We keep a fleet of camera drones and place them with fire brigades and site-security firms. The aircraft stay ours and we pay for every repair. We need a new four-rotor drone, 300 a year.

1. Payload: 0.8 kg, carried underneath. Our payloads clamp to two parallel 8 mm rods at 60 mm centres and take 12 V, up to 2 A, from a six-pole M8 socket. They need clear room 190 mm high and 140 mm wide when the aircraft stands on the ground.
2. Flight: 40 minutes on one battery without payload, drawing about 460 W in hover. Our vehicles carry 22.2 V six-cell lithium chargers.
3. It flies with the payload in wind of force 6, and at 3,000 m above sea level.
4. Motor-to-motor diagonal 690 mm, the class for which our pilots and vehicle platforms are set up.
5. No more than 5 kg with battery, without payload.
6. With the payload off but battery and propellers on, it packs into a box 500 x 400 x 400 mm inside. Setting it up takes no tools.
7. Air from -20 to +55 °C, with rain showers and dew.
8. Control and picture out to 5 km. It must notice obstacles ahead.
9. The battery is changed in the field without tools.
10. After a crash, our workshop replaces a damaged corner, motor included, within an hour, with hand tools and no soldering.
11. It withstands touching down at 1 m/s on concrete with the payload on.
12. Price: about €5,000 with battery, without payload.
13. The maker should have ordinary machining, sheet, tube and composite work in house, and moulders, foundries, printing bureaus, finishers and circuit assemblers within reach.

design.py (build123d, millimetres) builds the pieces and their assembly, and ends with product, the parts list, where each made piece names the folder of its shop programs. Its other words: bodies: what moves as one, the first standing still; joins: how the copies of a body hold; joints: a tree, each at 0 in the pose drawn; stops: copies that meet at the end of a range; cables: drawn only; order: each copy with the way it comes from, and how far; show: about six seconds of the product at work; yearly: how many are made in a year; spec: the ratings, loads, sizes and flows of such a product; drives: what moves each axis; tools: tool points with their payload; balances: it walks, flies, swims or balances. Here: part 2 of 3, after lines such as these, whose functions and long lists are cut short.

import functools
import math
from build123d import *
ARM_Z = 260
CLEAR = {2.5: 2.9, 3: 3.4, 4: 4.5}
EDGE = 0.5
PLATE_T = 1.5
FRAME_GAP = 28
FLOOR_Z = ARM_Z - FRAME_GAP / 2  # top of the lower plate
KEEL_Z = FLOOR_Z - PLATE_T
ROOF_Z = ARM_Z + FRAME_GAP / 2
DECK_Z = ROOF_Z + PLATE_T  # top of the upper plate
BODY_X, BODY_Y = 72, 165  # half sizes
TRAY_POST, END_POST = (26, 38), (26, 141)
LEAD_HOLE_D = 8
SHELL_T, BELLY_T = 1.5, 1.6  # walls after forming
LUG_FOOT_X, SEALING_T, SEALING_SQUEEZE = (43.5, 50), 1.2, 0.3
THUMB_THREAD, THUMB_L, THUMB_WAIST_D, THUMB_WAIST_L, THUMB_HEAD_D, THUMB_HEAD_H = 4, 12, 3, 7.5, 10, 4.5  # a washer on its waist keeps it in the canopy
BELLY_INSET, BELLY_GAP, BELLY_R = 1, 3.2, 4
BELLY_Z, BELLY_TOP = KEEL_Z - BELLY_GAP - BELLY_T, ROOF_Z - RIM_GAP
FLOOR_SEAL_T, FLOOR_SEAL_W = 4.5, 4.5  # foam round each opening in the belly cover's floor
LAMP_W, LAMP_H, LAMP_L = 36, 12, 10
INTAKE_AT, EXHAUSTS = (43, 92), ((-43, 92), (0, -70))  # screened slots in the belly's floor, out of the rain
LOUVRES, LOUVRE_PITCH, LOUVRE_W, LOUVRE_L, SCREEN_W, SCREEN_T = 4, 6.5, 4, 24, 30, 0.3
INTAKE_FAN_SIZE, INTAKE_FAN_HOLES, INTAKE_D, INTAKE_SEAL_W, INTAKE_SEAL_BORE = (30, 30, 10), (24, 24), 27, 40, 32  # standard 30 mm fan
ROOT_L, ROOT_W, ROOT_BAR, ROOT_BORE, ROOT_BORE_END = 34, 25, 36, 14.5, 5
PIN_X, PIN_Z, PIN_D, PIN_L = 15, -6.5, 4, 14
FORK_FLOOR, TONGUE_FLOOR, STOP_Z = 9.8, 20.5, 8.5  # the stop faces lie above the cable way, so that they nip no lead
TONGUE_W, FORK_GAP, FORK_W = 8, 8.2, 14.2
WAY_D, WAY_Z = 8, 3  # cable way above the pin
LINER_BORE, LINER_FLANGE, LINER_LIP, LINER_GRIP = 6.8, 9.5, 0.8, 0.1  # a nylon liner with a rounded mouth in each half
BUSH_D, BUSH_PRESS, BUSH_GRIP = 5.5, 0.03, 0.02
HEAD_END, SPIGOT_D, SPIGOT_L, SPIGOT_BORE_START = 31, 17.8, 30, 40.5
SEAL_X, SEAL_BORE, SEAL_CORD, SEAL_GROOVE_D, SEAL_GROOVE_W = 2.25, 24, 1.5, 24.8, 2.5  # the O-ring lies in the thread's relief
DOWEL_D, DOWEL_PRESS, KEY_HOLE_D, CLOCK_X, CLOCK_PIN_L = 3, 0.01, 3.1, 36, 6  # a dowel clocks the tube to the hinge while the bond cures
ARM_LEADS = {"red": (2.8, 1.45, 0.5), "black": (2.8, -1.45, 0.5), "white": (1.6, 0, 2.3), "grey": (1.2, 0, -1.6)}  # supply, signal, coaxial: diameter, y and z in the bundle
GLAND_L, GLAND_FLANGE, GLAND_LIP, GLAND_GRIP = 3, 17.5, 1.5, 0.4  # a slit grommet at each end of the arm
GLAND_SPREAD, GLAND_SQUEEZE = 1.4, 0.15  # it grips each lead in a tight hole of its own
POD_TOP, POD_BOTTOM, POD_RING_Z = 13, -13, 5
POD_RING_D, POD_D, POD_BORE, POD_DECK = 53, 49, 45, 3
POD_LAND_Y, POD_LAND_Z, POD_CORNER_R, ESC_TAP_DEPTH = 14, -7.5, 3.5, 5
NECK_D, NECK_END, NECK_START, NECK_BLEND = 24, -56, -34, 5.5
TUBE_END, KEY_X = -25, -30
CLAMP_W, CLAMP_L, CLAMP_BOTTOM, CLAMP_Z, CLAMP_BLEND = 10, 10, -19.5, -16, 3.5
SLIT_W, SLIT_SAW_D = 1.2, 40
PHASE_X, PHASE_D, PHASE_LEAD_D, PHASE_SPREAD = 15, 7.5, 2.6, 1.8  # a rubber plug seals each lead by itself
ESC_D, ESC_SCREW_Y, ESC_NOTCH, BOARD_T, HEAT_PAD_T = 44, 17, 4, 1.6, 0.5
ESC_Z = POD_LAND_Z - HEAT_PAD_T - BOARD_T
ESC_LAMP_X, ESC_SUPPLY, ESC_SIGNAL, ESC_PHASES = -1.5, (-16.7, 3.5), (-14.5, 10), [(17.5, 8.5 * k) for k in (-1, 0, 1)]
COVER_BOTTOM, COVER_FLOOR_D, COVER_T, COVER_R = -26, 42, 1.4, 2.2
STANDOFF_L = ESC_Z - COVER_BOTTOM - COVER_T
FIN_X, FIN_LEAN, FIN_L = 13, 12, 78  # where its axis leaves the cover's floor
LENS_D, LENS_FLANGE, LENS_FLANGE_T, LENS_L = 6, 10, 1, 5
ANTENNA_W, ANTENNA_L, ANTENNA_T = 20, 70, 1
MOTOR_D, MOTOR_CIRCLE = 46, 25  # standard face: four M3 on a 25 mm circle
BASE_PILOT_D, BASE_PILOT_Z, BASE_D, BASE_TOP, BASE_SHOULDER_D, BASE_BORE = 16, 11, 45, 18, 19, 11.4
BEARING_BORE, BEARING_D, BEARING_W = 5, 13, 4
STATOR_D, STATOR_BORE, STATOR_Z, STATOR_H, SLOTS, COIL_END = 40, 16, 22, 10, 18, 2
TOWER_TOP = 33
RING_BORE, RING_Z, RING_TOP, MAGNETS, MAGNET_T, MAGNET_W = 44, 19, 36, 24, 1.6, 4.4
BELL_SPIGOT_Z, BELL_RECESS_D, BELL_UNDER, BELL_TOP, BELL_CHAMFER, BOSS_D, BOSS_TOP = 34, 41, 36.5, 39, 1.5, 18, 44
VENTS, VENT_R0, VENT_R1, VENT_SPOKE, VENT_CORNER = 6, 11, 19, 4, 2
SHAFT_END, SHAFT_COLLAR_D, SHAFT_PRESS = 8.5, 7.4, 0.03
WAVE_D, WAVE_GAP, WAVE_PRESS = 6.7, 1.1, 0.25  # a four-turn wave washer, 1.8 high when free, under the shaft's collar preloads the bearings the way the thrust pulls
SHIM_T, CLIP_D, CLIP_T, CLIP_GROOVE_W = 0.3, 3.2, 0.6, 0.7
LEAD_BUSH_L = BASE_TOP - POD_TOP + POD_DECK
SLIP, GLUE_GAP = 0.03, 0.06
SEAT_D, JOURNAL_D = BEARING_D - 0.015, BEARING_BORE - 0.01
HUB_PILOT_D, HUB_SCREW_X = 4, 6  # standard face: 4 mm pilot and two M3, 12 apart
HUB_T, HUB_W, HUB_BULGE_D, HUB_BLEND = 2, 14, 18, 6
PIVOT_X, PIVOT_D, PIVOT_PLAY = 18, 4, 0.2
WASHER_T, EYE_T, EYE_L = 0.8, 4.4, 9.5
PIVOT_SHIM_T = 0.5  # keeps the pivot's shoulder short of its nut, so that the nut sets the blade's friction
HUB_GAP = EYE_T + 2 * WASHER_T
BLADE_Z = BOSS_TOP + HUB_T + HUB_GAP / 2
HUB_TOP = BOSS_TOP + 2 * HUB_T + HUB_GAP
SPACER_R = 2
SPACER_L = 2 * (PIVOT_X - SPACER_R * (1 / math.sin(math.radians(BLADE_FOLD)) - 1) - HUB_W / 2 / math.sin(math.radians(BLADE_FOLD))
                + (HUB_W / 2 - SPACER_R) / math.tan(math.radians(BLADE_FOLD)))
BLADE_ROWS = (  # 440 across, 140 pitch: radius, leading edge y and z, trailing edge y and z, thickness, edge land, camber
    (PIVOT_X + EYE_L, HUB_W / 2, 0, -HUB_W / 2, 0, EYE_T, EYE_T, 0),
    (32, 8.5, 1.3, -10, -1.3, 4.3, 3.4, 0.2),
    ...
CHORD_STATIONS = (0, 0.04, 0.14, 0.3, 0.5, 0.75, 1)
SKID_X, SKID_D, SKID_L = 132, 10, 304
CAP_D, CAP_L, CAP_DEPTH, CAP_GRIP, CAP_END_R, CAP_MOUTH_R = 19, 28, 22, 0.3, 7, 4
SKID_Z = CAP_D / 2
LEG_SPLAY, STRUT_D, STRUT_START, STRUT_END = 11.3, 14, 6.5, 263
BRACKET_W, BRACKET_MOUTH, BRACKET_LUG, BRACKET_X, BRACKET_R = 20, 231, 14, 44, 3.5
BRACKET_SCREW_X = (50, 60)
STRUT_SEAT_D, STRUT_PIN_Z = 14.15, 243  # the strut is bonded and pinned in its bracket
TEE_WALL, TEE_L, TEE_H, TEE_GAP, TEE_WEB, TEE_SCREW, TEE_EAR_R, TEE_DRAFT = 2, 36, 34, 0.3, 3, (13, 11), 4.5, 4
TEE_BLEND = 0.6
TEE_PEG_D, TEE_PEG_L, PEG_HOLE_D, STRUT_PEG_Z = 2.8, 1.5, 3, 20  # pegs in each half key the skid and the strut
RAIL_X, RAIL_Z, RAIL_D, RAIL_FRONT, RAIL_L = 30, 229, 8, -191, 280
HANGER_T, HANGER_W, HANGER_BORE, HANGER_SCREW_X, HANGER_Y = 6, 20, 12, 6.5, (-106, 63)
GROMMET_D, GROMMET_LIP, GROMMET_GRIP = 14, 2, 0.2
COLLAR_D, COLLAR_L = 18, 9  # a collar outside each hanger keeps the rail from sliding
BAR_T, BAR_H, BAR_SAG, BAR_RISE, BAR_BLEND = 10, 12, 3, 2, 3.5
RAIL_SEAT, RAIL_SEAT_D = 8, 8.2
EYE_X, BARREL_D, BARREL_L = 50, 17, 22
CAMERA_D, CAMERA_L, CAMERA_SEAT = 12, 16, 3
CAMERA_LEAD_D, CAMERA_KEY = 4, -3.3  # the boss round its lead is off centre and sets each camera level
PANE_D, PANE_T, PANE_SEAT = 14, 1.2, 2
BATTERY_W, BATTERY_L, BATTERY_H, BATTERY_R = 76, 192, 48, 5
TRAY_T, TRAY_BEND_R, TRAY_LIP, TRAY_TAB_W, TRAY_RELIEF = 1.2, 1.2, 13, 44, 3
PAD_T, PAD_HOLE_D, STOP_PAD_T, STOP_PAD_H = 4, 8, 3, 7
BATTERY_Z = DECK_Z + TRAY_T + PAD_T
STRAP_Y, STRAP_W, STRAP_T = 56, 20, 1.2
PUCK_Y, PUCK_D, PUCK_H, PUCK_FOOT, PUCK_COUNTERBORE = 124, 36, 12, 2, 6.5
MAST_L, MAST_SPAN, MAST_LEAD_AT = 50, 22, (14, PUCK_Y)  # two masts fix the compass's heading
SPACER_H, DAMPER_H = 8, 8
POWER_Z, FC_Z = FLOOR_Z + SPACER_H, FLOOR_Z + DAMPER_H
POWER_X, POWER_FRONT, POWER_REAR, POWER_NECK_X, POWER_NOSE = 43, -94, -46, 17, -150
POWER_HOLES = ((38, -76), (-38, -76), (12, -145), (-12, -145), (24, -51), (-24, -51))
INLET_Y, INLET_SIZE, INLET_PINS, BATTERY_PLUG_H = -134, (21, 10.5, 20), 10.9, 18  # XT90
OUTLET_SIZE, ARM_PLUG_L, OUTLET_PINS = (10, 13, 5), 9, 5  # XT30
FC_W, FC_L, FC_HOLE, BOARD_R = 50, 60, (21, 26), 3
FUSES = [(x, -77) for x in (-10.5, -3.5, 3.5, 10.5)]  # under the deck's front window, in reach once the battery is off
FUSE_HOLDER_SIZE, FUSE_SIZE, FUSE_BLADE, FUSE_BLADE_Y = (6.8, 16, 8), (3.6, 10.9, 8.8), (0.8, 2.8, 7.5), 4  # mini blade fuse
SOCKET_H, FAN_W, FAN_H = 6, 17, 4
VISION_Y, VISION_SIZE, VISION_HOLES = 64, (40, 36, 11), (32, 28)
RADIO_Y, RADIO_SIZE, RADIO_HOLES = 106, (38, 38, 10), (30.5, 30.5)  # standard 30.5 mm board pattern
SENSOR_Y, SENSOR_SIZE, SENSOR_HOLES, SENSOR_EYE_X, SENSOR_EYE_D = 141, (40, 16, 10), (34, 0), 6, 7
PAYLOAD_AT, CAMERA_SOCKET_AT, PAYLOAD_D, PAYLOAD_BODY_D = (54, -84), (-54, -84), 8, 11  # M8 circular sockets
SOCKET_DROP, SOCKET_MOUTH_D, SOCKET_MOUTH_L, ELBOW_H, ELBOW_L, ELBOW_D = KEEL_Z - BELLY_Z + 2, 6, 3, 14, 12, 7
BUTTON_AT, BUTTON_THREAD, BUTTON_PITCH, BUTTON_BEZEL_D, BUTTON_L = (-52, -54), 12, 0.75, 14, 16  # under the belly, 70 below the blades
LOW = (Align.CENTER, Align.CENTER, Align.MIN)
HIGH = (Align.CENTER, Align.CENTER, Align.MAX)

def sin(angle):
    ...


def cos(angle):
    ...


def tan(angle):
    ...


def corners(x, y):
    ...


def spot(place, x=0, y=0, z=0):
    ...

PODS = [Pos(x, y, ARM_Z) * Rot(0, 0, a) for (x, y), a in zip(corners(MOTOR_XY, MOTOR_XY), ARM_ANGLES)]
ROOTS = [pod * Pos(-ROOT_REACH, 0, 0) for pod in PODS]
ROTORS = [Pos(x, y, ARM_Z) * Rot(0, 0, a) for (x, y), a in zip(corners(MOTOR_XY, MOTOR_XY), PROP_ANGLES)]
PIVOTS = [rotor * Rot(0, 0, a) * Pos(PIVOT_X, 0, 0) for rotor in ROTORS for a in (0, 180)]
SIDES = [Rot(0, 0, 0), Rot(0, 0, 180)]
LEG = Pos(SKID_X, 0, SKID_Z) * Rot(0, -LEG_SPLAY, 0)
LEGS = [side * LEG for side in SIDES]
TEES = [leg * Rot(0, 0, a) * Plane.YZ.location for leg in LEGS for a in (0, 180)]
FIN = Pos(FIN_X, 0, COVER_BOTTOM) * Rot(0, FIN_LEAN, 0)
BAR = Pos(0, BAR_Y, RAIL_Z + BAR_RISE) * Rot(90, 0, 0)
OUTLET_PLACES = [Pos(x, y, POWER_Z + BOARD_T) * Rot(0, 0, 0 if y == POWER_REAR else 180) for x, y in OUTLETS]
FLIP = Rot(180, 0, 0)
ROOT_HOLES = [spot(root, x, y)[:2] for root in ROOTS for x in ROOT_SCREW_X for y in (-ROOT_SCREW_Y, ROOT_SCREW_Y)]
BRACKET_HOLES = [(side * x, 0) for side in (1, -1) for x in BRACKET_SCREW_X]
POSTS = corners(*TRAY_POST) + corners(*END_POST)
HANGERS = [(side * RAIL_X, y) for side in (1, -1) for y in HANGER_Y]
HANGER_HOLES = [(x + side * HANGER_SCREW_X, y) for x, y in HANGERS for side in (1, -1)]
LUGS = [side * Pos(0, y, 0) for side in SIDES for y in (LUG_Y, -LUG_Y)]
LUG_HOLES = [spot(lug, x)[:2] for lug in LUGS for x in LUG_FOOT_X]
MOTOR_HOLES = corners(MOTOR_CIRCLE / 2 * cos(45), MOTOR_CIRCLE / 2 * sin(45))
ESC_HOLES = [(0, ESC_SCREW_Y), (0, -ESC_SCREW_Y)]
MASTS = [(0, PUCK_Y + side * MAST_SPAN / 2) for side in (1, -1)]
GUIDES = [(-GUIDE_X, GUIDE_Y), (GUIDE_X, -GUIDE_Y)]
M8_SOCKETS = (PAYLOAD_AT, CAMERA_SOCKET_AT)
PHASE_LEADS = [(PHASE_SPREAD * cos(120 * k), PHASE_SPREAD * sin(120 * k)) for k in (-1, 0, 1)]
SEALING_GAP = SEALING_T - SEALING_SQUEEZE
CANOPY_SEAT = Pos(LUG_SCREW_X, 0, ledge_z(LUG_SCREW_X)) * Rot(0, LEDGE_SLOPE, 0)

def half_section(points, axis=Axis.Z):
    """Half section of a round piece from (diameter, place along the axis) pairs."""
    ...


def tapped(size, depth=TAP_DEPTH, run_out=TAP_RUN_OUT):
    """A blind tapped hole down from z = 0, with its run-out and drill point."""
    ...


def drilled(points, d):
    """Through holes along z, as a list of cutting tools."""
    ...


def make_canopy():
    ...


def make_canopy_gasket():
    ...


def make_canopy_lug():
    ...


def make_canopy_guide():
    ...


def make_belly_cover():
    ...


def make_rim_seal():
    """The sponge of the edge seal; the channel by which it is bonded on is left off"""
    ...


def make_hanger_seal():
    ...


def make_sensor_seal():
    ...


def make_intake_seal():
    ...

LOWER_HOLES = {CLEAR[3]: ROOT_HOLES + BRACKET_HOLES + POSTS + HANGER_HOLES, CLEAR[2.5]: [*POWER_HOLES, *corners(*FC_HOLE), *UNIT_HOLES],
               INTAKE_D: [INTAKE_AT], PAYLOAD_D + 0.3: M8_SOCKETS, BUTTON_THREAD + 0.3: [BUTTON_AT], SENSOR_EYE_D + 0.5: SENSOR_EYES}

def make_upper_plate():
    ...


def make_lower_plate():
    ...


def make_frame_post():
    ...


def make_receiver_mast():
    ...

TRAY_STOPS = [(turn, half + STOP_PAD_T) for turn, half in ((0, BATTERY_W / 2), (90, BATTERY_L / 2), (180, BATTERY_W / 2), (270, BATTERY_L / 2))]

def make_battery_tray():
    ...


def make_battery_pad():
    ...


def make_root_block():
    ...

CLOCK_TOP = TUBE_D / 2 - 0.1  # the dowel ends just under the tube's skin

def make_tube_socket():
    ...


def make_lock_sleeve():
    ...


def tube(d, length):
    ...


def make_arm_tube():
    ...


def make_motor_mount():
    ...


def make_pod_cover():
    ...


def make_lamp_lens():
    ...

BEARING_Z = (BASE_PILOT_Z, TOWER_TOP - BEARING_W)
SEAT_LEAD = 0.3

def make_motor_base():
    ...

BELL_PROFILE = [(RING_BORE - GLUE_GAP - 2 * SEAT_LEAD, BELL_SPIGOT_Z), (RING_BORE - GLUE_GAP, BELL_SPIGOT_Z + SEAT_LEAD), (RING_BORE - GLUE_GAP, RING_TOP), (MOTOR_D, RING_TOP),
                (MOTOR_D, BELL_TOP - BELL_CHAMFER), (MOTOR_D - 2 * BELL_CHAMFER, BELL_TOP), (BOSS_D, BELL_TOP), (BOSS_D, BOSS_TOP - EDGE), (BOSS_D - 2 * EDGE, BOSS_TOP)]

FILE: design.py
def bell_vent():
    """One cooling window between two spokes, on the x axis."""
    half = 180 / VENTS
    apex = VENT_SPOKE / 2 / sin(half)
    with BuildSketch() as vent:
        Circle(VENT_R1)
        Circle(VENT_R0, mode=Mode.SUBTRACT)
        Polygon((apex, 0), (apex + MOTOR_D, -MOTOR_D * tan(half)), (apex + MOTOR_D, MOTOR_D * tan(half)), align=None, mode=Mode.INTERSECT)
        fillet(vent.vertices().filter_by(lambda v: abs(v.Y) > 1), VENT_CORNER)
    return vent.sketch


def make_motor_bell():
    with BuildPart() as bell:
        revolve(half_section([*BELL_PROFILE, (BEARING_BORE, BOSS_TOP), (BEARING_BORE, BELL_UNDER), (BELL_RECESS_D, BELL_UNDER), (BELL_RECESS_D, BELL_SPIGOT_Z)]), Axis.Z)
        with BuildSketch(Plane.XY.offset(BELL_UNDER)):
            with PolarLocations(0, VENTS):
                add(bell_vent())
        extrude(amount=BELL_TOP - BELL_UNDER, mode=Mode.SUBTRACT)
        add(drilled([(HUB_SCREW_X, 0), (-HUB_SCREW_X, 0)], 3), mode=Mode.SUBTRACT)
    return bell.part


CLIP_Z = BASE_PILOT_Z - SHIM_T  # the face against which the clip bears
GROOVE_Z = CLIP_Z - CLIP_T  # the groove's lower flank, on which preload and thrust seat the clip
COLLAR_Z = TOWER_TOP + WAVE_GAP
SHAFT_LOWER = [(BEARING_BORE - 2 * SEAT_LEAD, SHAFT_END), (JOURNAL_D, SHAFT_END + SEAT_LEAD), (JOURNAL_D, COLLAR_Z), (SHAFT_COLLAR_D, COLLAR_Z), (SHAFT_COLLAR_D, BELL_UNDER)]
SHAFT_UPPER = [(BEARING_BORE + SHAFT_PRESS, BELL_UNDER), (BEARING_BORE + SHAFT_PRESS, BOSS_TOP - 1), (HUB_PILOT_D - SLIP, BOSS_TOP - EDGE),
               (HUB_PILOT_D - SLIP, HUB_TOP - EDGE), (HUB_PILOT_D - SLIP - 2 * EDGE, HUB_TOP)]


def make_motor_shaft():
    with BuildPart() as shaft:
        revolve(half_section([(0, SHAFT_END), *SHAFT_LOWER, *SHAFT_UPPER, (0, HUB_TOP)]), Axis.Z)
        with BuildSketch(Plane.XY.offset(GROOVE_Z)):  # groove for an E-clip DIN 6799
            Circle(JOURNAL_D)
            Circle(CLIP_D / 2, mode=Mode.SUBTRACT)
        extrude(amount=CLIP_GROOVE_W, mode=Mode.SUBTRACT)
    return shaft.part


def make_stator():
    yoke, shoe, tooth = 10.5, STATOR_D / 2 - 1, 2
    with BuildPart() as stator:
        with BuildSketch():
            Circle(STATOR_D / 2)
            Circle(shoe, mode=Mode.SUBTRACT)
            with PolarLocations(shoe, SLOTS, start_angle=180 / SLOTS):
                Rectangle(4, 1.6, mode=Mode.SUBTRACT)
            with PolarLocations((yoke + shoe) / 2, SLOTS):
                Rectangle(shoe - yoke + 1, tooth)
            Circle(yoke)
            Circle(STATOR_BORE / 2, mode=Mode.SUBTRACT)
        extrude(amount=STATOR_H)
        with BuildSketch(Plane.XY.offset(-COIL_END)):  # a coil on each tooth
            with PolarLocations(0, SLOTS):
                Polygon((yoke + 1, -1.7), (shoe - 0.7, -2.8), (shoe - 0.7, 2.8), (yoke + 1, 1.7), align=None)
        extrude(amount=STATOR_H + 2 * COIL_END)
    return stator.part


def make_magnet_ring():
    with BuildPart() as ring:
        revolve(half_section([(RING_BORE, RING_Z), (MOTOR_D, RING_Z), (MOTOR_D, RING_TOP), (RING_BORE, RING_TOP)]), Axis.Z)
        with BuildSketch(Plane.XY.offset(STATOR_Z - EDGE)):
            with PolarLocations(RING_BORE / 2 - MAGNET_T, MAGNETS):
                Rectangle(MAGNET_T + EDGE, MAGNET_W, align=(Align.MIN, Align.CENTER))
        extrude(amount=STATOR_H + 2 * EDGE)
    return ring.part


# ================================================================ propeller
def hub_outline():
    with BuildSketch() as outline:
        SlotCenterToCenter(2 * PIVOT_X, HUB_W)
        Circle(HUB_BULGE_D / 2)
        fillet(outline.vertices().filter_by(lambda v: abs(v.X) < HUB_BULGE_D / 2), HUB_BLEND)
    return outline.sketch


HUB_SCREWS = [(HUB_SCREW_X, 0), (-HUB_SCREW_X, 0)]
HUB_SCREW_HOLE, SPACER_BORE = 3.2, HUB_PILOT_D + 0.2


def make_hub_plate():
    with BuildPart() as plate:
        extrude(hub_outline(), HUB_T)
        add(drilled([(0, 0)], HUB_PILOT_D) + drilled([(PIVOT_X, 0), (-PIVOT_X, 0)], PIVOT_D) + drilled(HUB_SCREWS, HUB_SCREW_HOLE), mode=Mode.SUBTRACT)
    return plate.part


def make_hub_spacer():
    with BuildPart() as spacer:
        with BuildSketch():  # its corners stop the blades' fold
            RectangleRounded(SPACER_L, HUB_W, SPACER_R)
        extrude(amount=HUB_GAP)
        add(drilled([(0, 0)], SPACER_BORE) + drilled(HUB_SCREWS, HUB_SCREW_HOLE), mode=Mode.SUBTRACT)
    return spacer.part


def blade_line(row, side):
    """Points across one blade section, leading edge first: side 1 on its back, -1 on its face, 0 on its mean line."""
    radius, lead_y, lead_z, trail_y, trail_z, thick, land, camber = row
    return [Vector(radius - PIVOT_X, lead_y + (trail_y - lead_y) * s,
                   lead_z + (trail_z - lead_z) * s + 4 * camber * s * (1 - s) + side * (land + (thick - land) * 2.6 * math.sqrt(s) * (1 - s)) / 2) for s in CHORD_STATIONS]


def blade_section(row):
    back, face = blade_line(row, 1), blade_line(row, -1)
    curves = [Edge.make_spline(points, parameters=list(CHORD_STATIONS)) for points in (back, face)]
    return Face(Wire([curves[0], Edge.make_line(back[-1], face[-1]), curves[1], Edge.make_line(face[0], back[0])]))


@functools.cache
def make_blade_ccw():
    with BuildPart() as blade:
        with BuildSketch():
            Circle(HUB_W / 2)
            Rectangle(EYE_L, HUB_W, align=(Align.MIN, Align.CENTER))
            Circle((PIVOT_D + PIVOT_PLAY) / 2, mode=Mode.SUBTRACT)
        extrude(amount=EYE_T / 2, both=True)
        loft([blade_section(row) for row in BLADE_ROWS])
    return blade.part


def make_blade_cw():
    with BuildPart() as blade:
        add(make_blade_ccw())
        mirror(about=Plane.XZ, mode=Mode.REPLACE)
    return blade.part


# ================================================================ landing gear
BODY_ON_LEG = LEG.inverse()
STRUT_PIN = Pos(0, 0, STRUT_PIN_Z) * Rot(-90, 0, 0)
STRUT_HOLES = [(Pos(0, 0, -STRUT_START) * STRUT_PIN, KEY_HOLE_D), (Pos(0, 0, STRUT_PEG_Z - STRUT_START) * Rot(0, 90, 0), PEG_HOLE_D)]
BRACKET_TAPS = [BODY_ON_LEG * Pos(x, 0, ARM_Z) * turn * Pos(0, 0, FRAME_GAP / 2) for turn in (Rot(), FLIP) for x in BRACKET_SCREW_X]


def bracket_outline():
    """Side view, along the strut: a socket with a tongue that lies level between the frame plates."""
    def level(across, z):
        return across, (z - SKID_Z - across * sin(LEG_SPLAY)) / cos(LEG_SPLAY)

    tongue = [spot(BODY_ON_LEG, BRACKET_X, 0, z)[::2] for z in (ROOF_Z, FLOOR_Z)]
    throat = level(-BRACKET_LUG, FLOOR_Z)
    with BuildSketch() as outline:
        Polygon((-BRACKET_LUG, BRACKET_MOUTH), (BRACKET_W / 2, BRACKET_MOUTH), level(BRACKET_W / 2, ROOF_Z), *tongue, throat, align=None)
        fillet(outline.vertices().sort_by_distance(throat)[0], BRACKET_R)
    return outline.sketch


def make_leg_bracket():
    with BuildPart() as bracket:
        extrude(Plane.XZ * bracket_outline(), BRACKET_W / 2, both=True)
        with BuildSketch():  # the socket's outer side is half round
            Rectangle(BRACKET_W, 2 * BRACKET_W, align=(Align.MIN, Align.CENTER))
            Circle(BRACKET_W / 2, mode=Mode.SUBTRACT)
        extrude(amount=2 * STRUT_END, mode=Mode.SUBTRACT)
        bore = STRUT_SEAT_D
        revolve(half_section([(0, BRACKET_MOUTH), (bore + 2 * EDGE, BRACKET_MOUTH), (bore, BRACKET_MOUTH + EDGE), (bore, STRUT_END), (0, STRUT_END)]), Axis.Z, mode=Mode.SUBTRACT)
        with Locations(STRUT_PIN):
            Cylinder(DOWEL_D / 2, 2 * BRACKET_W, mode=Mode.SUBTRACT)
        with Locations(*BRACKET_TAPS):
            add(tapped(3), mode=Mode.SUBTRACT)
    return bracket.part


def make_strut():
    with BuildPart() as strut:
        add(tube(STRUT_D, STRUT_END - STRUT_START))
        for place, d in STRUT_HOLES:
            with Locations(place):
                Cylinder(d / 2, 2 * STRUT_D, mode=Mode.SUBTRACT)
    return strut.part


def make_skid():
    with BuildPart() as skid:
        add(tube(SKID_D, SKID_L))
        with Locations(Pos(0, 0, SKID_L / 2) * Rot(0, 90, 0)):
            Cylinder(PEG_HOLE_D / 2, 2 * SKID_D, mode=Mode.SUBTRACT)
    return skid.part


TEE_SCREWS = [(TEE_SCREW[0], TEE_SCREW[1]), (-TEE_SCREW[0], TEE_SCREW[1])]


def tee_form():
    """Outside of one tee half: the skid runs along x, the strut along y."""
    skid, strut = SKID_D + 2 * TEE_WALL, STRUT_D + 2 * TEE_WALL
    with BuildPart() as form:
        revolve(FLIP * half_section([(0, -TEE_L / 2), (skid, skid / 2 * tan(TEE_DRAFT) - TEE_L / 2), (skid, TEE_L / 2 - skid / 2 * tan(TEE_DRAFT)), (0, TEE_L / 2)], Axis.X), Axis.X)
        revolve(Rot(-90, 0, 90) * half_section([(0, 0), (SKID_D + TEE_WALL, 0), (strut, SKID_D / 2), (strut, TEE_H - strut / 2 * tan(TEE_DRAFT)), (0, TEE_H)]), Axis.Y)
        fillet(form.edges(Select.NEW), TEE_BLEND)
        with BuildSketch() as web:
            x, y = TEE_SCREW[0] + TEE_EAR_R, TEE_SCREW[1] + TEE_EAR_R
            Polygon((x - 2, 0), (x, y - 1), (0, TEE_H - 2), (-x, y - 1), (2 - x, 0), align=None)
            fillet(web.vertices().group_by(Axis.Y)[1], TEE_EAR_R)
        extrude(amount=TEE_WEB, both=True)
        fillet(form.edges(Select.NEW), TEE_BLEND)
        split(bisect_by=Plane.XY.offset(TEE_GAP))
    return form.part


def tee_channels():
    lead = STRUT_D / 2 * tan(TEE_DRAFT / 2)
    strut = Solid.revolve(Rot(-90, 0, 0) * half_section([(0, STRUT_START - lead), (STRUT_D, STRUT_START), (STRUT_D, 2 * TEE_H), (0, 2 * TEE_H)]), 360, Axis.Y)
    pegs = [Solid.make_cylinder(TEE_PEG_D / 2, d, Plane((0, y, d / 2 - TEE_PEG_L))) for d, y in ((SKID_D, 0), (STRUT_D, STRUT_PEG_Z))]
    return [Solid.make_cylinder(SKID_D / 2, 2 * TEE_L, Plane.YZ.offset(-TEE_L)).cut(pegs[0]), strut.cut(pegs[1]), *drilled(TEE_SCREWS, CLEAR[3])]


def make_tee_half():
    with BuildPart() as half:
        add(tee_form())
        add(tee_channels(), mode=Mode.SUBTRACT)
    return half.part


def cap_form():
    with BuildPart() as form:
        Cylinder(CAP_D / 2, CAP_L, align=LOW)
        fillet(form.edges().sort_by(Axis.Z)[-1], CAP_END_R)
        fillet(form.edges().sort_by(Axis.Z)[0], CAP_MOUTH_R)
    return form.part


def make_skid_cap():
    with BuildPart() as cap:
        add(cap_form())
        Cylinder((SKID_D - CAP_GRIP) / 2, CAP_DEPTH, align=LOW, mode=Mode.SUBTRACT)
    return cap.part


# ================================================================ payload rails and vision bar
HANGER_DROP = KEEL_Z - RAIL_Z
HANGER_TAPS = [Pos(side * HANGER_SCREW_X, HANGER_DROP, HANGER_T / 2) * Rot(-90, 0, 0) for side in (1, -1)]


def make_rail():
    return tube(RAIL_D, RAIL_L)


def hanger_outline():
    with BuildSketch() as outline:
        Circle(HANGER_W / 2)
        Rectangle(HANGER_W, HANGER_DROP, align=(Align.CENTER, Align.MIN))
        Circle(HANGER_BORE / 2, mode=Mode.SUBTRACT)
    return outline.sketch


def make_rail_hanger():
    with BuildPart() as hanger:
        extrude(hanger_outline(), HANGER_T)
        with Locations(*HANGER_TAPS):
            add(tapped(3), mode=Mode.SUBTRACT)
    return hanger.part


BARRELS = [(EYE_X, 0), (-EYE_X, 0)]
CAMERA_LEADS = [(x, y + CAMERA_KEY) for x, y in BARRELS]
RAIL_SEATS = [(RAIL_X, -BAR_RISE), (-RAIL_X, -BAR_RISE)]


def bar_outline():
    with BuildSketch() as outline:
        with BuildLine():
            for y in (BAR_H / 2, -BAR_H / 2):
                ThreePointArc((-EYE_X, y), (0, y - BAR_SAG), (EYE_X, y))
            for x in (EYE_X, -EYE_X):
                Line((x, -BAR_H / 2), (x, BAR_H / 2))
        make_face()
        with Locations(*BARRELS):
            Circle(BARREL_D / 2)
        fillet(outline.vertices().filter_by(lambda v: abs(v.X) < EYE_X and abs(v.Y) > 1), BAR_BLEND)
    return outline.sketch


def make_vision_bar():
    with BuildPart() as bar:
        extrude(bar_outline(), BAR_T)
        with Locations(*BARRELS):
            Cylinder(BARREL_D / 2, BARREL_L, align=LOW)
        with Locations(*[(x, y, BARREL_L) for x, y in BARRELS]):
            Cylinder(PANE_D / 2, PANE_SEAT, align=HIGH, mode=Mode.SUBTRACT)
            Cylinder(CAMERA_D / 2, BARREL_L - CAMERA_SEAT, align=HIGH, mode=Mode.SUBTRACT)
        add(drilled(CAMERA_LEADS, CAMERA_LEAD_D), mode=Mode.SUBTRACT)
        with Locations(*RAIL_SEATS):
            Cylinder(RAIL_SEAT_D / 2, RAIL_SEAT, align=LOW, mode=Mode.SUBTRACT)
    return bar.part


# ================================================================ circuit boards, all
BOARD_HOLE_D, SUPPLY_HOLE_D, PHASE_HOLE_D, INLET_HOLE_D, OUTLET_HOLE_D = 2.7, 2.1, 1.8, 4.8, 1.9
OUTLET_PIN_Y = -9  # from the mouth of the shroud


def bare_board(outline, holes, thickness=BOARD_T):
    """holes: the places for each diameter."""
    with BuildPart() as board:
        extrude(outline, thickness)
        for d, points in holes.items():
            add(drilled(points, d), mode=Mode.SUBTRACT)
    return board.part


def make_speed_controller():
    with BuildSketch() as outline:
        Circle(ESC_D / 2)
        with Locations((-ESC_D / 2, 0)):  # the antenna lead passes here
            Circle(ESC_NOTCH / 2, mode=Mode.SUBTRACT)
    return bare_board(outline.sketch, {BOARD_HOLE_D: ESC_HOLES, SUPPLY_HOLE_D: [(ESC_SUPPLY[0], side * ESC_SUPPLY[1]) for side in (1, -1)], PHASE_HOLE_D: ESC_PHASES})


def make_power_board():
    half = [(POWER_NECK_X, POWER_NOSE), (POWER_NECK_X, POWER_FRONT), (POWER_X, POWER_FRONT), (POWER_X, POWER_REAR)]
    with BuildSketch() as outline:
        Polygon(*half, *[(-x, y) for x, y in reversed(half)], align=None)
        fillet(outline.vertices(), 1.5)
    return bare_board(outline.sketch, {BOARD_HOLE_D: POWER_HOLES, INLET_HOLE_D: [(side * INLET_PINS / 2, INLET_Y) for side in (1, -1)],
                                       OUTLET_HOLE_D: [spot(place, side * OUTLET_PINS / 2, OUTLET_PIN_Y)[:2] for place in OUTLET_PLACES for side in (1, -1)]
                                       + [(x, y + side * FUSE_BLADE_Y) for x, y in FUSES for side in (1, -1)]})


def make_flight_controller():
    with BuildSketch() as outline:
        RectangleRounded(FC_W, FC_L, BOARD_R)
    return bare_board(outline.sketch, {BOARD_HOLE_D: corners(*FC_HOLE)})


def make_antenna():
    with BuildSketch() as outline:
        RectangleRounded(ANTENNA_L, ANTENNA_W, 1)
    return bare_board(outline.sketch, {}, ANTENNA_T)


# ================================================================ bought units and standard parts
def round_part(*points):
    with BuildPart() as part:
        revolve(half_section(points), Axis.Z)
    return part.part


def ring(bore, outside, length):
    return round_part((bore, 0), (outside, 0), (outside, length), (bore, length))


def screw(size, length, head, shank=()):
    """head: (diameter, height) pairs from its rim upward; shank: further pairs between thread and head."""
    key, top = {2.5: 1.5, 3: 2}[size] + (0.5 if head[0][0] < 1.85 * size else 0), head[-1][1]
    with BuildPart() as part:
        revolve(half_section([(0, -length), (size - 0.7, -length), (size, 0.36 - length), *(shank or [(size, 0)]), (head[0][0], 0), *head, (0, top)]), Axis.Z)
        with BuildSketch(Plane.XY.offset(top)):
            RegularPolygon(key / 2, 6, major_radius=False)
        extrude(amount=-0.6 * top, mode=Mode.SUBTRACT)
    return part.part


def button_screw(size, length):
    return screw(size, length, {2.5: [(4.7, 0.2), (3.9, 0.8), (2.2, 1.4)], 3: [(5.7, 0.25), (4.7, 1), (2.6, 1.65)]}[size])


def cap_screw(length):
    return screw(3, length, [(5.5, 2.7), (5, 3)])


SHOULDER_L, PIVOT_THREAD_L = HUB_TOP - BOSS_TOP, 5


def make_pivot_screw():
    return screw(3, SHOULDER_L + PIVOT_THREAD_L, [(7, 2.2), (6.4, 2.5)], [(3, -SHOULDER_L), (PIVOT_D - SLIP, -SHOULDER_L), (PIVOT_D - SLIP, 0)])


def hexagon(flats, height, bore=0.0, collar=0.0):
    with BuildPart() as part:
        with BuildSketch():
            RegularPolygon(flats / 2, 6, major_radius=False)
        extrude(amount=height)
        if collar:
            with Locations((0, 0, height)):
                Cone(0.47 * flats, 0.4 * flats, collar, align=LOW)
        if bore:
            add(drilled([(0, 0)], bore), mode=Mode.SUBTRACT)
    return part.part


def make_standoff():
    with BuildPart() as part:
        add(hexagon(4.5, STANDOFF_L))
        with Locations((0, 0, STANDOFF_L)):
            Cylinder(2.5 / 2, 6, align=LOW)
        Cylinder(2.5 / 2, 6, align=LOW, mode=Mode.SUBTRACT)
    return part.part


def make_clip():
    with BuildPart() as clip:
        with BuildSketch():
            Circle(3.5)
            Circle(CLIP_D / 2, mode=Mode.SUBTRACT)
            Polygon((0, -1.3), (4, -2.2), (4, 2.2), (0, 1.3), align=None, mode=Mode.SUBTRACT)
        extrude(amount=CLIP_T)
    return clip.part


def bearing_rings():
    """Inner and outer ring of a deep-groove bearing; its balls and shields are drawn as part of the outer"""
    track, ball, shoulder = (BEARING_BORE + BEARING_D) / 2, 2, 7.6
    with BuildPart() as inner:
        add(ring(BEARING_BORE, shoulder, BEARING_W))
        with Locations((0, 0, BEARING_W / 2)):
            Torus(track / 2, ball / 2 + SLIP, mode=Mode.SUBTRACT)
    with BuildPart() as outer:
        add(ring(shoulder + EDGE, BEARING_D, BEARING_W))
        with Locations((0, 0, BEARING_W / 2)):
            Torus(track / 2, ball / 2)
    return inner.part, outer.part


def make_seal():
    with BuildPart() as seal:
        Torus((SEAL_BORE + SEAL_CORD) / 2, SEAL_CORD / 2)
    return seal.part


def grommet(bore, groove, flange, length, lip):
    return round_part((bore, -lip), (flange, -lip), (flange, 0), (groove, 0), (groove, length), (flange, length), (flange, length + lip), (bore, length + lip))


def make_collar():
    with BuildPart() as collar:
        with BuildSketch():
            Circle(COLLAR_D / 2)
            Circle(RAIL_D / 2, mode=Mode.SUBTRACT)
            Rectangle(SLIT_W, COLLAR_D, align=(Align.CENTER, Align.MIN), mode=Mode.SUBTRACT)
        extrude(amount=COLLAR_L / 2, both=True)
    return collar.part


def make_heat_pad():
    with BuildPart() as pad:
        with BuildSketch():
            Circle(ESC_D / 2)
            with Locations((0, POD_LAND_Y)):
                Rectangle(ESC_D / 2 + 6, ESC_D, align=(Align.CENTER, Align.MIN), mode=Mode.INTERSECT)
            with Locations(ESC_HOLES[0]):
                Circle(CLEAR[2.5] / 2, mode=Mode.SUBTRACT)
        extrude(amount=HEAT_PAD_T)
    return pad.part


def case(size, radius=2.0, holes=()):
    """A small boxed unit that stands on z = 0, with tapped M2.5 holes in its underside."""
    with BuildPart() as unit:
        with BuildSketch():
            RectangleRounded(size[0], size[1], radius)
        extrude(amount=size[2])
        if holes:
            with Locations(*holes):
                Cylinder(2.5 / 2, 5, align=LOW, mode=Mode.SUBTRACT)
    return unit.part


def pattern(size):
    return sorted({(x / 2, y / 2) for x, y in corners(*size)})


def finned_case(size, holes):
    with BuildPart() as unit:
        add(case(size, holes=pattern(holes)))
        with BuildSketch(Plane.XY.offset(size[2])):
            with GridLocations(4, 0, 7, 1):
                Rectangle(2, 2 * size[1])
        extrude(amount=-2, mode=Mode.SUBTRACT)
        with BuildSketch(Plane.XY.offset(size[2])):  # its fan
            RectangleRounded(FAN_W, FAN_W, 1.5)
            Circle(FAN_W / 2 - 1, mode=Mode.SUBTRACT)
            Circle(FAN_W / 4)
        extrude(amount=FAN_H)
    return unit.part


def make_down_sensor():
    with BuildPart() as unit:
        add(case(SENSOR_SIZE, holes=pattern(SENSOR_HOLES)))
        with Locations((SENSOR_EYE_X, 0), (-SENSOR_EYE_X, 0)):
            Cylinder(SENSOR_EYE_D / 2, FLOOR_Z - BELLY_Z, align=HIGH)
    return unit.part


def make_battery():
    with BuildPart() as pack:
        Box(BATTERY_W, BATTERY_L, BATTERY_H, align=LOW)
        fillet(pack.edges(), BATTERY_R)
    return pack.part


def make_strap():
    height = BATTERY_Z + BATTERY_H - ROOF_Z
    with BuildPart() as strap:
        with BuildSketch(Plane.XZ):
            for grow, mode in ((STRAP_T, Mode.ADD), (0, Mode.SUBTRACT)):
                with BuildSketch(mode=Mode.PRIVATE) as loop:
                    with Locations((0, height / 2)):
                        Rectangle(BATTERY_W + 2 * grow, height + 2 * grow)
                    fillet(loop.vertices().group_by(Axis.Y)[-1], BATTERY_R + grow)
                    fillet(loop.vertices().group_by(Axis.Y)[0], 1.5 + grow)
                add(loop.sketch, mode=mode)
        extrude(amount=STRAP_W / 2, both=True)
    return strap.part


def plug_half(size, nose):
    """One half of a keyed XT plug, along z: nose > 0 has the spigot, nose < 0 the shroud that takes it."""
    w, t, length = size
    with BuildPart() as half:
        for wall, depth, mode in ((0, -length, Mode.ADD), (0.78, nose, Mode.ADD) if nose > 0 else (0.8, nose, Mode.SUBTRACT)):
            with BuildSketch() as face:
                Rectangle(w - 2 * wall, t - 2 * wall)
                chamfer(face.vertices().group_by(Axis.X)[0], (t - 2 * wall) / 4)
            extrude(amount=depth, mode=mode)
    return half.part


def fuse_blades():
    with BuildSketch() as blades:
        with Locations((0, FUSE_BLADE_Y), (0, -FUSE_BLADE_Y)):
            Rectangle(*FUSE_BLADE[:2])
    return blades.sketch


def make_fuse_holder():
    with BuildPart() as holder:
        add(case(FUSE_HOLDER_SIZE, EDGE))
        extrude(Plane.XY.offset(FUSE_HOLDER_SIZE[2]) * fuse_blades(), -FUSE_BLADE[2], mode=Mode.SUBTRACT)
    return holder.part


def make_arm_fuse():
    """A blade fuse; its blades reach down from z = 0."""
    with BuildPart() as fuse:
        add(case(FUSE_SIZE, EDGE))
        extrude(fuse_blades(), -FUSE_BLADE[2])
    return fuse.part


def make_camera():
    barrel = CAMERA_D - GLUE_GAP
    with BuildPart() as camera:
        revolve(half_section([(0, 0), (barrel, 0), (barrel, CAMERA_L), (8, CAMERA_L), (5, CAMERA_L - 1.5), (0, CAMERA_L - 0.7)]), Axis.Z)
        with Locations((0, CAMERA_KEY)):
            Cylinder((CAMERA_LEAD_D - GLUE_GAP) / 2, CAMERA_SEAT, align=HIGH)
    return camera.part


def make_m8_socket():
    mouth = SOCKET_MOUTH_L - SOCKET_DROP
    return round_part((0, mouth), (SOCKET_MOUTH_D, mouth), (SOCKET_MOUTH_D, -SOCKET_DROP), (PAYLOAD_BODY_D, -SOCKET_DROP), (PAYLOAD_BODY_D, 0), (PAYLOAD_D, 0), (PAYLOAD_D, 8), (0, 8))


def make_camera_plug():
    """An angled M8 plug; its lead leaves toward -y."""
    with BuildPart() as plug:
        Cylinder(PAYLOAD_BODY_D / 2, ELBOW_H, align=HIGH)
        fillet(plug.edges().sort_by(Axis.Z)[0], 1.5)
        Cylinder(SOCKET_MOUTH_D / 2, SOCKET_MOUTH_L, align=LOW)
        with Locations(Pos(0, 0, ELBOW_D / 2 + 2 - ELBOW_H) * Rot(90, 0, 0)):
            Cylinder(ELBOW_D / 2, ELBOW_L, align=LOW)
    return plug.part


def make_power_button():
    """Its button lies sunk in the bezel, so that no knock works it."""
    face = BELLY_Z - KEEL_Z - 1.5
    return round_part((0, face + 1), (10, face + 1), (10, face), (BUTTON_BEZEL_D - 1, face), (BUTTON_BEZEL_D, face + EDGE), (BUTTON_BEZEL_D, 0), (BUTTON_THREAD, 0),
                      (BUTTON_THREAD, BUTTON_L), (0, BUTTON_L))


def make_thumb_screw():
    """The knurl on its head is left off"""
    with BuildPart() as part:
        revolve(half_section([(0, -THUMB_L), (THUMB_WAIST_D, -THUMB_L), (THUMB_THREAD, EDGE - THUMB_L), (THUMB_THREAD, -THUMB_WAIST_L), (THUMB_WAIST_D, -THUMB_WAIST_L), (THUMB_WAIST_D, 0),
                              (THUMB_HEAD_D, 0), (THUMB_HEAD_D, THUMB_HEAD_H), (0, THUMB_HEAD_H)]), Axis.Z)
        fillet(part.edges().sort_by(Axis.Z)[-1], 1)
    return part.part


def make_receiver():
    holes = [(x, y - PUCK_Y) for x, y in MASTS]
    with BuildPart() as puck:
        revolve(half_section([(0, 0), (PUCK_D, 0), (PUCK_D, PUCK_H - 3), (PUCK_D - 6, PUCK_H), (0, PUCK_H)]), Axis.Z)
        add(drilled(holes, CLEAR[3]), mode=Mode.SUBTRACT)
        with Locations(*[(x, y, PUCK_FOOT) for x, y in holes]):
            Cylinder(PUCK_COUNTERBORE / 2, PUCK_H, align=LOW, mode=Mode.SUBTRACT)
    return puck.part


def make_intake_fan():
    with BuildPart() as fan:
        add(case(INTAKE_FAN_SIZE, holes=pattern(INTAKE_FAN_HOLES)))
        with BuildSketch():  # the air's way between frame and hub, less three struts
            Circle(INTAKE_D / 2)
            Circle(INTAKE_D / 4, mode=Mode.SUBTRACT)
            with PolarLocations(INTAKE_D / 3, 3):
                Rectangle(INTAKE_D / 2, 1.5, mode=Mode.SUBTRACT)
        extrude(amount=INTAKE_FAN_SIZE[2], mode=Mode.SUBTRACT)
    return fan.part


def make_lead_seal():
    stem = PHASE_D + GROMMET_GRIP
    with BuildPart() as seal:
        revolve(half_section([(0, -1), (PHASE_D + 2, -1), (PHASE_D + 2, 0), (stem, 0), (stem, LEAD_BUSH_L), (0, LEAD_BUSH_L)]), Axis.Z)
        add(drilled(PHASE_LEADS, PHASE_LEAD_D), mode=Mode.SUBTRACT)
    return seal.part


def make_harness_grommet():
    stem = ROOT_BORE + GLAND_GRIP
    with BuildPart() as gland:
        revolve(half_section([(0, -GLAND_LIP), (GLAND_FLANGE, -GLAND_LIP), (GLAND_FLANGE, 0), (stem, 0), (stem, GLAND_L), (0, GLAND_L)]), Axis.Z)
        for d, y, z in ARM_LEADS.values():
            add(drilled([(-z * GLAND_SPREAD, y * GLAND_SPREAD)], round(d * (1 - GLAND_SQUEEZE), 1)), mode=Mode.SUBTRACT)
    return gland.part


def way_liner(length):
    with BuildPart() as liner:
        revolve(half_section([(LINER_BORE, -LINER_LIP), (LINER_FLANGE, -LINER_LIP), (LINER_FLANGE, 0), (WAY_D + LINER_GRIP, 0), (WAY_D + LINER_GRIP, length), (LINER_BORE, length)]), Axis.Z)
        fillet(liner.edges().filter_by(GeomType.CIRCLE).group_by(Axis.Z)[0].sort_by(SortBy.RADIUS)[0], LINER_LIP)
    return liner.part


def dowel(d, length):
    return round_part((0, 0), (0.8 * d, 0), (d, d / 10), (d, length - d / 10), (0.8 * d, length), (0, length))


if __name__ == "__main__":
    along = Rot(0, 90, 0)  # z of a part along the arm
    across = Rot(-90, 0, 0)  # z of a part along y
    m3x8, m3x16, m25x5 = button_screw(3, 8), button_screw(3, 16), button_screw(2.5, 5)
    m3x10, m3x12, thumb_screw, pivot_screw = cap_screw(10), cap_screw(12), make_thumb_screw(), make_pivot_screw()
    key_screw = round_part((0, -4), (2.3, -4), (3, -3.64), (3, 0), (1.6, 0), (1.6, -1.5), (0, -1.5))
    sealing_washer, pivot_shim = ring(THUMB_WAIST_D, 8, SEALING_T), ring(PIVOT_D + 0.05, 8, PIVOT_SHIM_T)

    lock_nut, washer, shim, clip = hexagon(5.5, 2.4, 3, 1.6), ring(4.3, 9, WASHER_T), ring(BEARING_BORE + 0.05, 7, SHIM_T), make_clip()
    inner_ring, outer_ring = bearing_rings()
    wave_washer = ring(BEARING_BORE + 0.1, WAVE_D, WAVE_GAP + WAVE_PRESS)
    pin, clock_pin, strut_pin = dowel(PIN_D, PIN_L), dowel(DOWEL_D, CLOCK_PIN_L), dowel(DOWEL_D, BRACKET_W)
    bush, seal = ring(PIN_D - BUSH_GRIP, BUSH_D + BUSH_PRESS, TONGUE_W / 2), make_seal()
    root_liner, socket_liner = way_liner(FORK_FLOOR - ROOT_BORE_END), way_liner(SPIGOT_BORE_START - TONGUE_FLOOR)
    root_block, socket, sleeve, arm_tube = make_root_block(), make_tube_socket(), make_lock_sleeve(), make_arm_tube()
    mount, cover, lens, controller, antenna = make_motor_mount(), make_pod_cover(), make_lamp_lens(), make_speed_controller(), make_antenna()
    base, bell, shaft, stator, magnets = make_motor_base(), make_motor_bell(), make_motor_shaft(), make_stator(), make_magnet_ring()
    hub_plate, hub_spacer, blade_ccw, blade_cw = make_hub_plate(), make_hub_spacer(), make_blade_ccw(), make_blade_cw()
    bracket, strut, skid, tee, cap = make_leg_bracket(), make_strut(), make_skid(), make_tee_half(), make_skid_cap()
    rail, hanger, frame_post, lug, strap = make_rail(), make_rail_hanger(), make_frame_post(), make_canopy_lug(), make_strap()
    rail_grommet = grommet(RAIL_D - GROMMET_GRIP, HANGER_BORE, GROMMET_D, HANGER_T, GROMMET_LIP)
    gland = make_harness_grommet()
    lead_bush, guide, mast, m8_socket = make_lead_seal(), make_canopy_guide(), make_receiver_mast(), make_m8_socket()
    screen, socket_seal, socket_nut = case((SCREEN_W, SCREEN_W, SCREEN_T)), ring(PAYLOAD_BODY_D, PAYLOAD_BODY_D + 2 * FLOOR_SEAL_W, FLOOR_SEAL_T), hexagon(13, 4, PAYLOAD_D)
    plate_grommet, hanger_seal, collar = grommet(5, LEAD_HOLE_D, 11, PLATE_T, 1.2), make_hanger_seal(), make_collar()
    stop_pad = Solid.make_box(STOP_PAD_T, TRAY_TAB_W, STOP_PAD_H)
    heat_pad, standoff, board_spacer = make_heat_pad(), make_standoff(), hexagon(4.5, SPACER_H, 2.5)
    damper = round_part((2.5, 0), (7, 0), (7, 1), (6, DAMPER_H / 2), (7, DAMPER_H - 1), (7, DAMPER_H), (2.5, DAMPER_H))
    camera, pane = make_camera(), round_part((0, 0), (PANE_D - 0.4, 0), (PANE_D - 0.4, PANE_T), (0, PANE_T))
    outlet, arm_plug = plug_half((OUTLET_SIZE[0], OUTLET_SIZE[2], OUTLET_SIZE[1] - 5), 5), plug_half((OUTLET_SIZE[0], OUTLET_SIZE[2], 5 + ARM_PLUG_L), -5)
    fuse_holder, arm_fuse = make_fuse_holder(), make_arm_fuse()
    inlet_top = POWER_Z + BOARD_T + INLET_SIZE[2]
    block_holes = ROOT_HOLES + BRACKET_HOLES

    assembly = Compound(children=[
        Pos(0, 0, KEEL_Z) * make_lower_plate(),  # Lower plate-1
        Pos(0, 0, ROOF_Z) * make_upper_plate(),  # Upper plate-1
        *[root * root_block for root in ROOTS],  # Root block
        *[leg * bracket for leg in LEGS],  # Leg bracket
        *[Pos(x, y, FLOOR_Z) * frame_post for x, y in POSTS],  # Frame post
        *[Pos(x, y, KEEL_Z) * FLIP * m3x8 for x, y in block_holes],  # Lower frame screw
        *[Pos(x, y, DECK_Z) * m3x8 for x, y in block_holes + corners(*END_POST)],  # Upper frame screw
        Pos(0, 0, 0) * make_belly_cover(),  # Belly cover-1
        *[Pos(x, y, KEEL_Z - BELLY_T) * FLIP * m3x8 for x, y in POSTS],  # Belly screw
        *[Pos(x, y, BELLY_Z + BELLY_T) * screen for x, y in (INTAKE_AT, *EXHAUSTS)],  # Vent screen
        Pos(*INTAKE_AT, FLOOR_Z) * make_intake_fan(),  # Intake fan-1
        Pos(*INTAKE_AT, KEEL_Z - FLOOR_SEAL_T) * make_intake_seal(),  # Intake seal-1
        Pos(*MAST_LEAD_AT, ROOF_Z) * plate_grommet,  # Plate grommet-1
        Pos(0, 0, 0) * make_rim_seal(),  # Rim seal-1
        *[Pos(x, y, KEEL_Z - FLOOR_SEAL_T) * hanger_seal for x, y in HANGERS],  # Hanger seal
        Pos(0, SENSOR_Y, KEEL_Z - FLOOR_SEAL_T) * make_sensor_seal(),  # Sensor seal-1
        *[Pos(x, y, KEEL_Z - FLOOR_SEAL_T) * socket_seal for x, y in M8_SOCKETS],  # Socket seal
        Pos(*BUTTON_AT, KEEL_Z - FLOOR_SEAL_T) * ring(BUTTON_BEZEL_D, BUTTON_BEZEL_D + 2 * FLOOR_SEAL_W, FLOOR_SEAL_T),  # Button seal-1
        Pos(0, 0, 0) * make_canopy(),  # Canopy-1
        Pos(0, 0, DECK_Z) * make_canopy_gasket(),  # Canopy gasket-1
        *[place * lug for place in LUGS],  # Canopy lug
        *[Pos(x, y, DECK_Z) * guide for x, y in GUIDES],  # Canopy guide
        *[Pos(x, y, ROOF_Z) * FLIP * m3x8 for x, y in LUG_HOLES + MASTS + GUIDES],  # Deck screw
        *[place * CANOPY_SEAT * Pos(0, 0, z - SEALING_SQUEEZE / 2) * sealing_washer for place in LUGS for z in (-SEALING_GAP, SHELL_T)],  # Sealing washer
        *[place * CANOPY_SEAT * Pos(0, 0, SHELL_T + SEALING_GAP) * thumb_screw for place in LUGS],  # Canopy screw
        Pos(0, 0, DECK_Z) * make_battery_tray(),  # Battery tray-1
        *[Pos(x, y, DECK_Z + TRAY_T) * m3x8 for x, y in corners(*TRAY_POST)],  # Tray screw
        Pos(0, 0, DECK_Z + TRAY_T) * make_battery_pad(),  # Battery pad-1
        *[Rot(0, 0, turn) * Pos(inside - STOP_PAD_T, -TRAY_TAB_W / 2, DECK_Z + TRAY_LIP - STOP_PAD_H) * stop_pad for turn, inside in TRAY_STOPS],  # Stop pad
        Pos(0, 0, BATTERY_Z) * make_battery(),  # Battery-1
        *[Pos(0, y, ROOF_Z) * strap for y in (STRAP_Y, -STRAP_Y)],  # Battery strap
        *[Pos(x, y, DECK_Z) * mast for x, y in MASTS],  # Receiver mast
        Pos(0, PUCK_Y, DECK_Z + MAST_L) * make_receiver(),  # Satellite receiver-1
        *[Pos(x, y, DECK_Z + MAST_L + PUCK_FOOT) * m3x8 for x, y in MASTS],  # Receiver screw
        Pos(0, 0, POWER_Z) * make_power_board(),  # Power board-1
        *[Pos(x, y, FLOOR_Z) * board_spacer for x, y in POWER_HOLES],  # Board spacer
        Pos(0, INLET_Y, inlet_top) * plug_half(INLET_SIZE, -9),  # Battery socket-1
        Pos(0, INLET_Y, inlet_top) * FLIP * plug_half((*INLET_SIZE[:2], BATTERY_PLUG_H), 9),  # Battery plug-1
        *[place * Pos(0, 0, OUTLET_SIZE[2] / 2) * across * outlet for place in OUTLET_PLACES],  # Arm socket
        *[place * Pos(0, 0, OUTLET_SIZE[2] / 2) * across * FLIP * arm_plug for place in OUTLET_PLACES],  # Arm plug
        *[Pos(x, y, POWER_Z + BOARD_T) * fuse_holder for x, y in FUSES],  # Fuse holder
        *[Pos(x, y, POWER_Z + BOARD_T + FUSE_HOLDER_SIZE[2]) * arm_fuse for x, y in FUSES],  # Arm fuse
        Pos(0, 0, FC_Z) * make_flight_controller(),  # Flight controller-1
        *[Pos(x, y, FLOOR_Z) * damper for x, y in corners(*FC_HOLE)],  # Damper
        *[Pos(x, y, z + BOARD_T) * m25x5 for holes, z in ((POWER_HOLES, POWER_Z), (corners(*FC_HOLE), FC_Z)) for x, y in holes],  # Board screw
        *[Pos(x, y, KEEL_Z) * FLIP * m25x5 for x, y in LOWER_HOLES[CLEAR[2.5]]],  # Unit screw
        Pos(0, VISION_Y, FLOOR_Z) * finned_case(VISION_SIZE, VISION_HOLES),  # Vision computer-1
        Pos(0, RADIO_Y, FLOOR_Z) * finned_case(RADIO_SIZE, RADIO_HOLES),  # Radio-1
        Pos(0, SENSOR_Y, FLOOR_Z) * make_down_sensor(),  # Down sensor-1
        Pos(0, LAMP_L / 2 + BELLY_INSET - BODY_Y, ROOF_Z - LAMP_H) * case((LAMP_W, LAMP_L, LAMP_H), 1),  # Status lamp-1
        Pos(*PAYLOAD_AT, KEEL_Z) * m8_socket,  # Payload socket-1
        Pos(*CAMERA_SOCKET_AT, KEEL_Z) * m8_socket,  # Camera socket-1
        Pos(*CAMERA_SOCKET_AT, KEEL_Z - SOCKET_DROP) * make_camera_plug(),  # Camera plug-1
        *[Pos(x, y, FLOOR_Z) * socket_nut for x, y in M8_SOCKETS],  # Socket nut
        Pos(*BUTTON_AT, KEEL_Z) * make_power_button(),  # Power button-1
        Pos(*BUTTON_AT, FLOOR_Z) * hexagon(14, 3, BUTTON_THREAD),  # Button nut-1
        *[Pos(x, y + HANGER_T / 2, RAIL_Z) * Rot(90, 0, 0) * hanger for x, y in HANGERS],  # Rail hanger
        *[Pos(x, y, FLOOR_Z) * m3x8 for x, y in HANGER_HOLES],  # Hanger screw
        *[Pos(x, y + HANGER_T / 2, RAIL_Z) * Rot(90, 0, 0) * rail_grommet for x, y in HANGERS],  # Rail grommet
        *[Pos(side * RAIL_X, RAIL_FRONT, RAIL_Z) * across * rail for side in (1, -1)],  # Payload rail
        *[Pos(x, y + math.copysign(HANGER_T / 2 + GROMMET_LIP + COLLAR_L / 2, y), RAIL_Z) * across * collar for x, y in HANGERS],  # Rail collar
        BAR * make_vision_bar(),  # Vision bar-1
        *[BAR * Pos(x, y, CAMERA_SEAT) * camera for x, y in BARRELS],  # Camera
        *[BAR * Pos(x, y, BARREL_L - PANE_SEAT) * pane for x, y in BARRELS],  # Camera window
        *[leg * Pos(0, 0, STRUT_START) * strut for leg in LEGS],  # Strut
        *[leg * STRUT_PIN * Pos(0, 0, -BRACKET_W / 2) * strut_pin for leg in LEGS],  # Strut pin
        *[leg * Pos(0, -SKID_L / 2, 0) * across * skid for leg in LEGS],  # Skid
        *[place * tee for place in TEES],  # Tee half
        *[place * Pos(x, y, TEE_WEB) * m3x12 for place in TEES[::2] for x, y in TEE_SCREWS],  # Tee screw
        *[place * Pos(x, y, TEE_WEB) * lock_nut for place in TEES[1::2] for x, y in TEE_SCREWS],  # Tee nut
        *[leg * turn * Pos(0, SKID_L / 2 - CAP_DEPTH, 0) * across * cap for leg in LEGS for turn in SIDES],  # Skid cap
        *[root * Pos(PIN_X, -PIN_L / 2, PIN_Z) * across * pin for root in ROOTS],  # Hinge pin
        *[root * Pos(PIN_X, y, PIN_Z) * across * bush for root in ROOTS for y in (0, -TONGUE_W / 2)],  # Hinge bush
        *[root * socket for root in ROOTS],  # Tube socket
        *[root * Pos(FORK_FLOOR, 0, WAY_Z) * Rot(0, -90, 0) * root_liner for root in ROOTS],  # Root liner
        *[root * Pos(TONGUE_FLOOR, 0, WAY_Z) * along * socket_liner for root in ROOTS],  # Socket liner
        *[root * Pos(CLOCK_X, 0, -CLOCK_TOP) * clock_pin for root in ROOTS],  # Tube pin
        *[root * sleeve for root in ROOTS],  # Lock sleeve
        *[root * Pos(SEAL_X, 0, 0) * along * seal for root in ROOTS],  # Sleeve seal
        *[root * Pos(HEAD_END, 0, 0) * along * arm_tube for root in ROOTS],  # Arm tube
        *[place * along * gland for root, pod in zip(ROOTS, PODS) for place in (root * Pos(-ROOT_L, 0, 0), pod * Pos(TUBE_END, 0, 0))],  # Harness grommet
        *[pod * mount for pod in PODS],  # Motor mount
        *[pod * Pos(PHASE_X, 0, POD_TOP - POD_DECK) * lead_bush for pod in PODS],  # Lead bush
        *[pod * Pos(NECK_END + CLAMP_L / 2, CLAMP_W / 2, CLAMP_Z) * across * m3x10 for pod in PODS],  # Clamp screw
        *[pod * Pos(KEY_X, 0, POD_TOP) * key_screw for pod in PODS],  # Key screw
        *[pod * turn * Pos(0, 0, POD_LAND_Z - HEAT_PAD_T) * heat_pad for pod in PODS for turn in SIDES],  # Thermal pad
        *[pod * Pos(0, 0, ESC_Z + BOARD_T) * FLIP * controller for pod in PODS],  # Speed controller
        *[pod * Pos(x, y, ESC_Z - STANDOFF_L) * standoff for pod in PODS for x, y in ESC_HOLES],  # Standoff
        *[pod * FIN * cover for pod in PODS],  # Pod cover
        *[pod * Pos(x, y, COVER_BOTTOM) * FLIP * m25x5 for pod in PODS for x, y in ESC_HOLES],  # Cover screw
        *[pod * Pos(ESC_LAMP_X, 0, COVER_BOTTOM + COVER_T + LENS_FLANGE_T) * FLIP * lens for pod in PODS],  # Lamp lens
        *[pod * FIN * Pos(ANTENNA_T / 2, 0, COVER_T - FIN_L + ANTENNA_L / 2) * Rot(0, -90, 0) * antenna for pod in PODS],  # Antenna
        *[pod * base for pod in PODS],  # Motor base
        *[pod * Pos(x, y, POD_TOP - POD_DECK) * FLIP * m3x8 for pod in PODS for x, y in MOTOR_HOLES],  # Motor screw
        *[pod * Pos(0, 0, STATOR_Z) * stator for pod in PODS],  # Stator
        *[pod * Pos(0, 0, z) * outer_ring for pod in PODS for z in BEARING_Z],  # Bearing outer ring
        *[pod * Pos(0, 0, z) * inner_ring for pod in PODS for z in BEARING_Z],  # Bearing inner ring
        *[rotor * shaft for rotor in ROTORS],  # Motor shaft
        *[rotor * bell for rotor in ROTORS],  # Motor bell
        *[rotor * magnets for rotor in ROTORS],  # Magnet ring
        *[rotor * Pos(0, 0, TOWER_TOP) * wave_washer for rotor in ROTORS],  # Wave washer
        *[rotor * Pos(0, 0, CLIP_Z) * shim for rotor in ROTORS],  # Shim
        *[rotor * Pos(0, 0, GROOVE_Z) * clip for rotor in ROTORS],  # Shaft clip
        *[rotor * Pos(0, 0, z) * hub_plate for rotor in ROTORS for z in (BOSS_TOP, HUB_TOP - HUB_T)],  # Hub plate
        *[rotor * Pos(0, 0, BOSS_TOP + HUB_T) * hub_spacer for rotor in ROTORS],  # Hub spacer
        *[rotor * Pos(x, y, HUB_TOP) * m3x16 for rotor in ROTORS for x, y in HUB_SCREWS],  # Hub screw
        *[pivot * Pos(0, 0, BLADE_Z) * blade_ccw for pivot in PIVOTS[:4]],  # Blade CCW
        *[pivot * Pos(0, 0, BLADE_Z) * blade_cw for pivot in PIVOTS[4:]],  # Blade CW
        *[pivot * Pos(0, 0, z) * washer for pivot in PIVOTS for z in (BOSS_TOP + HUB_T, BLADE_Z + EYE_T / 2)],  # Blade washer
        *[pivot * Pos(0, 0, HUB_TOP) * pivot_shim for pivot in PIVOTS],  # Pivot shim
        *[pivot * Pos(0, 0, HUB_TOP + PIVOT_SHIM_T) * pivot_screw for pivot in PIVOTS],  # Pivot screw
        *[pivot * Pos(0, 0, BOSS_TOP) * FLIP * lock_nut for pivot in PIVOTS],  # Pivot nut
    ])


# ================================================================ the product
def nth(piece, index, each=1):
    """The copies of a piece that belong to arm, leg or blade number index, which has each of them."""
    return [f"{piece}-{index * each + k + 1}" for k in range(each)]


def one(piece, index):
    return f"{piece}-{index + 1}"
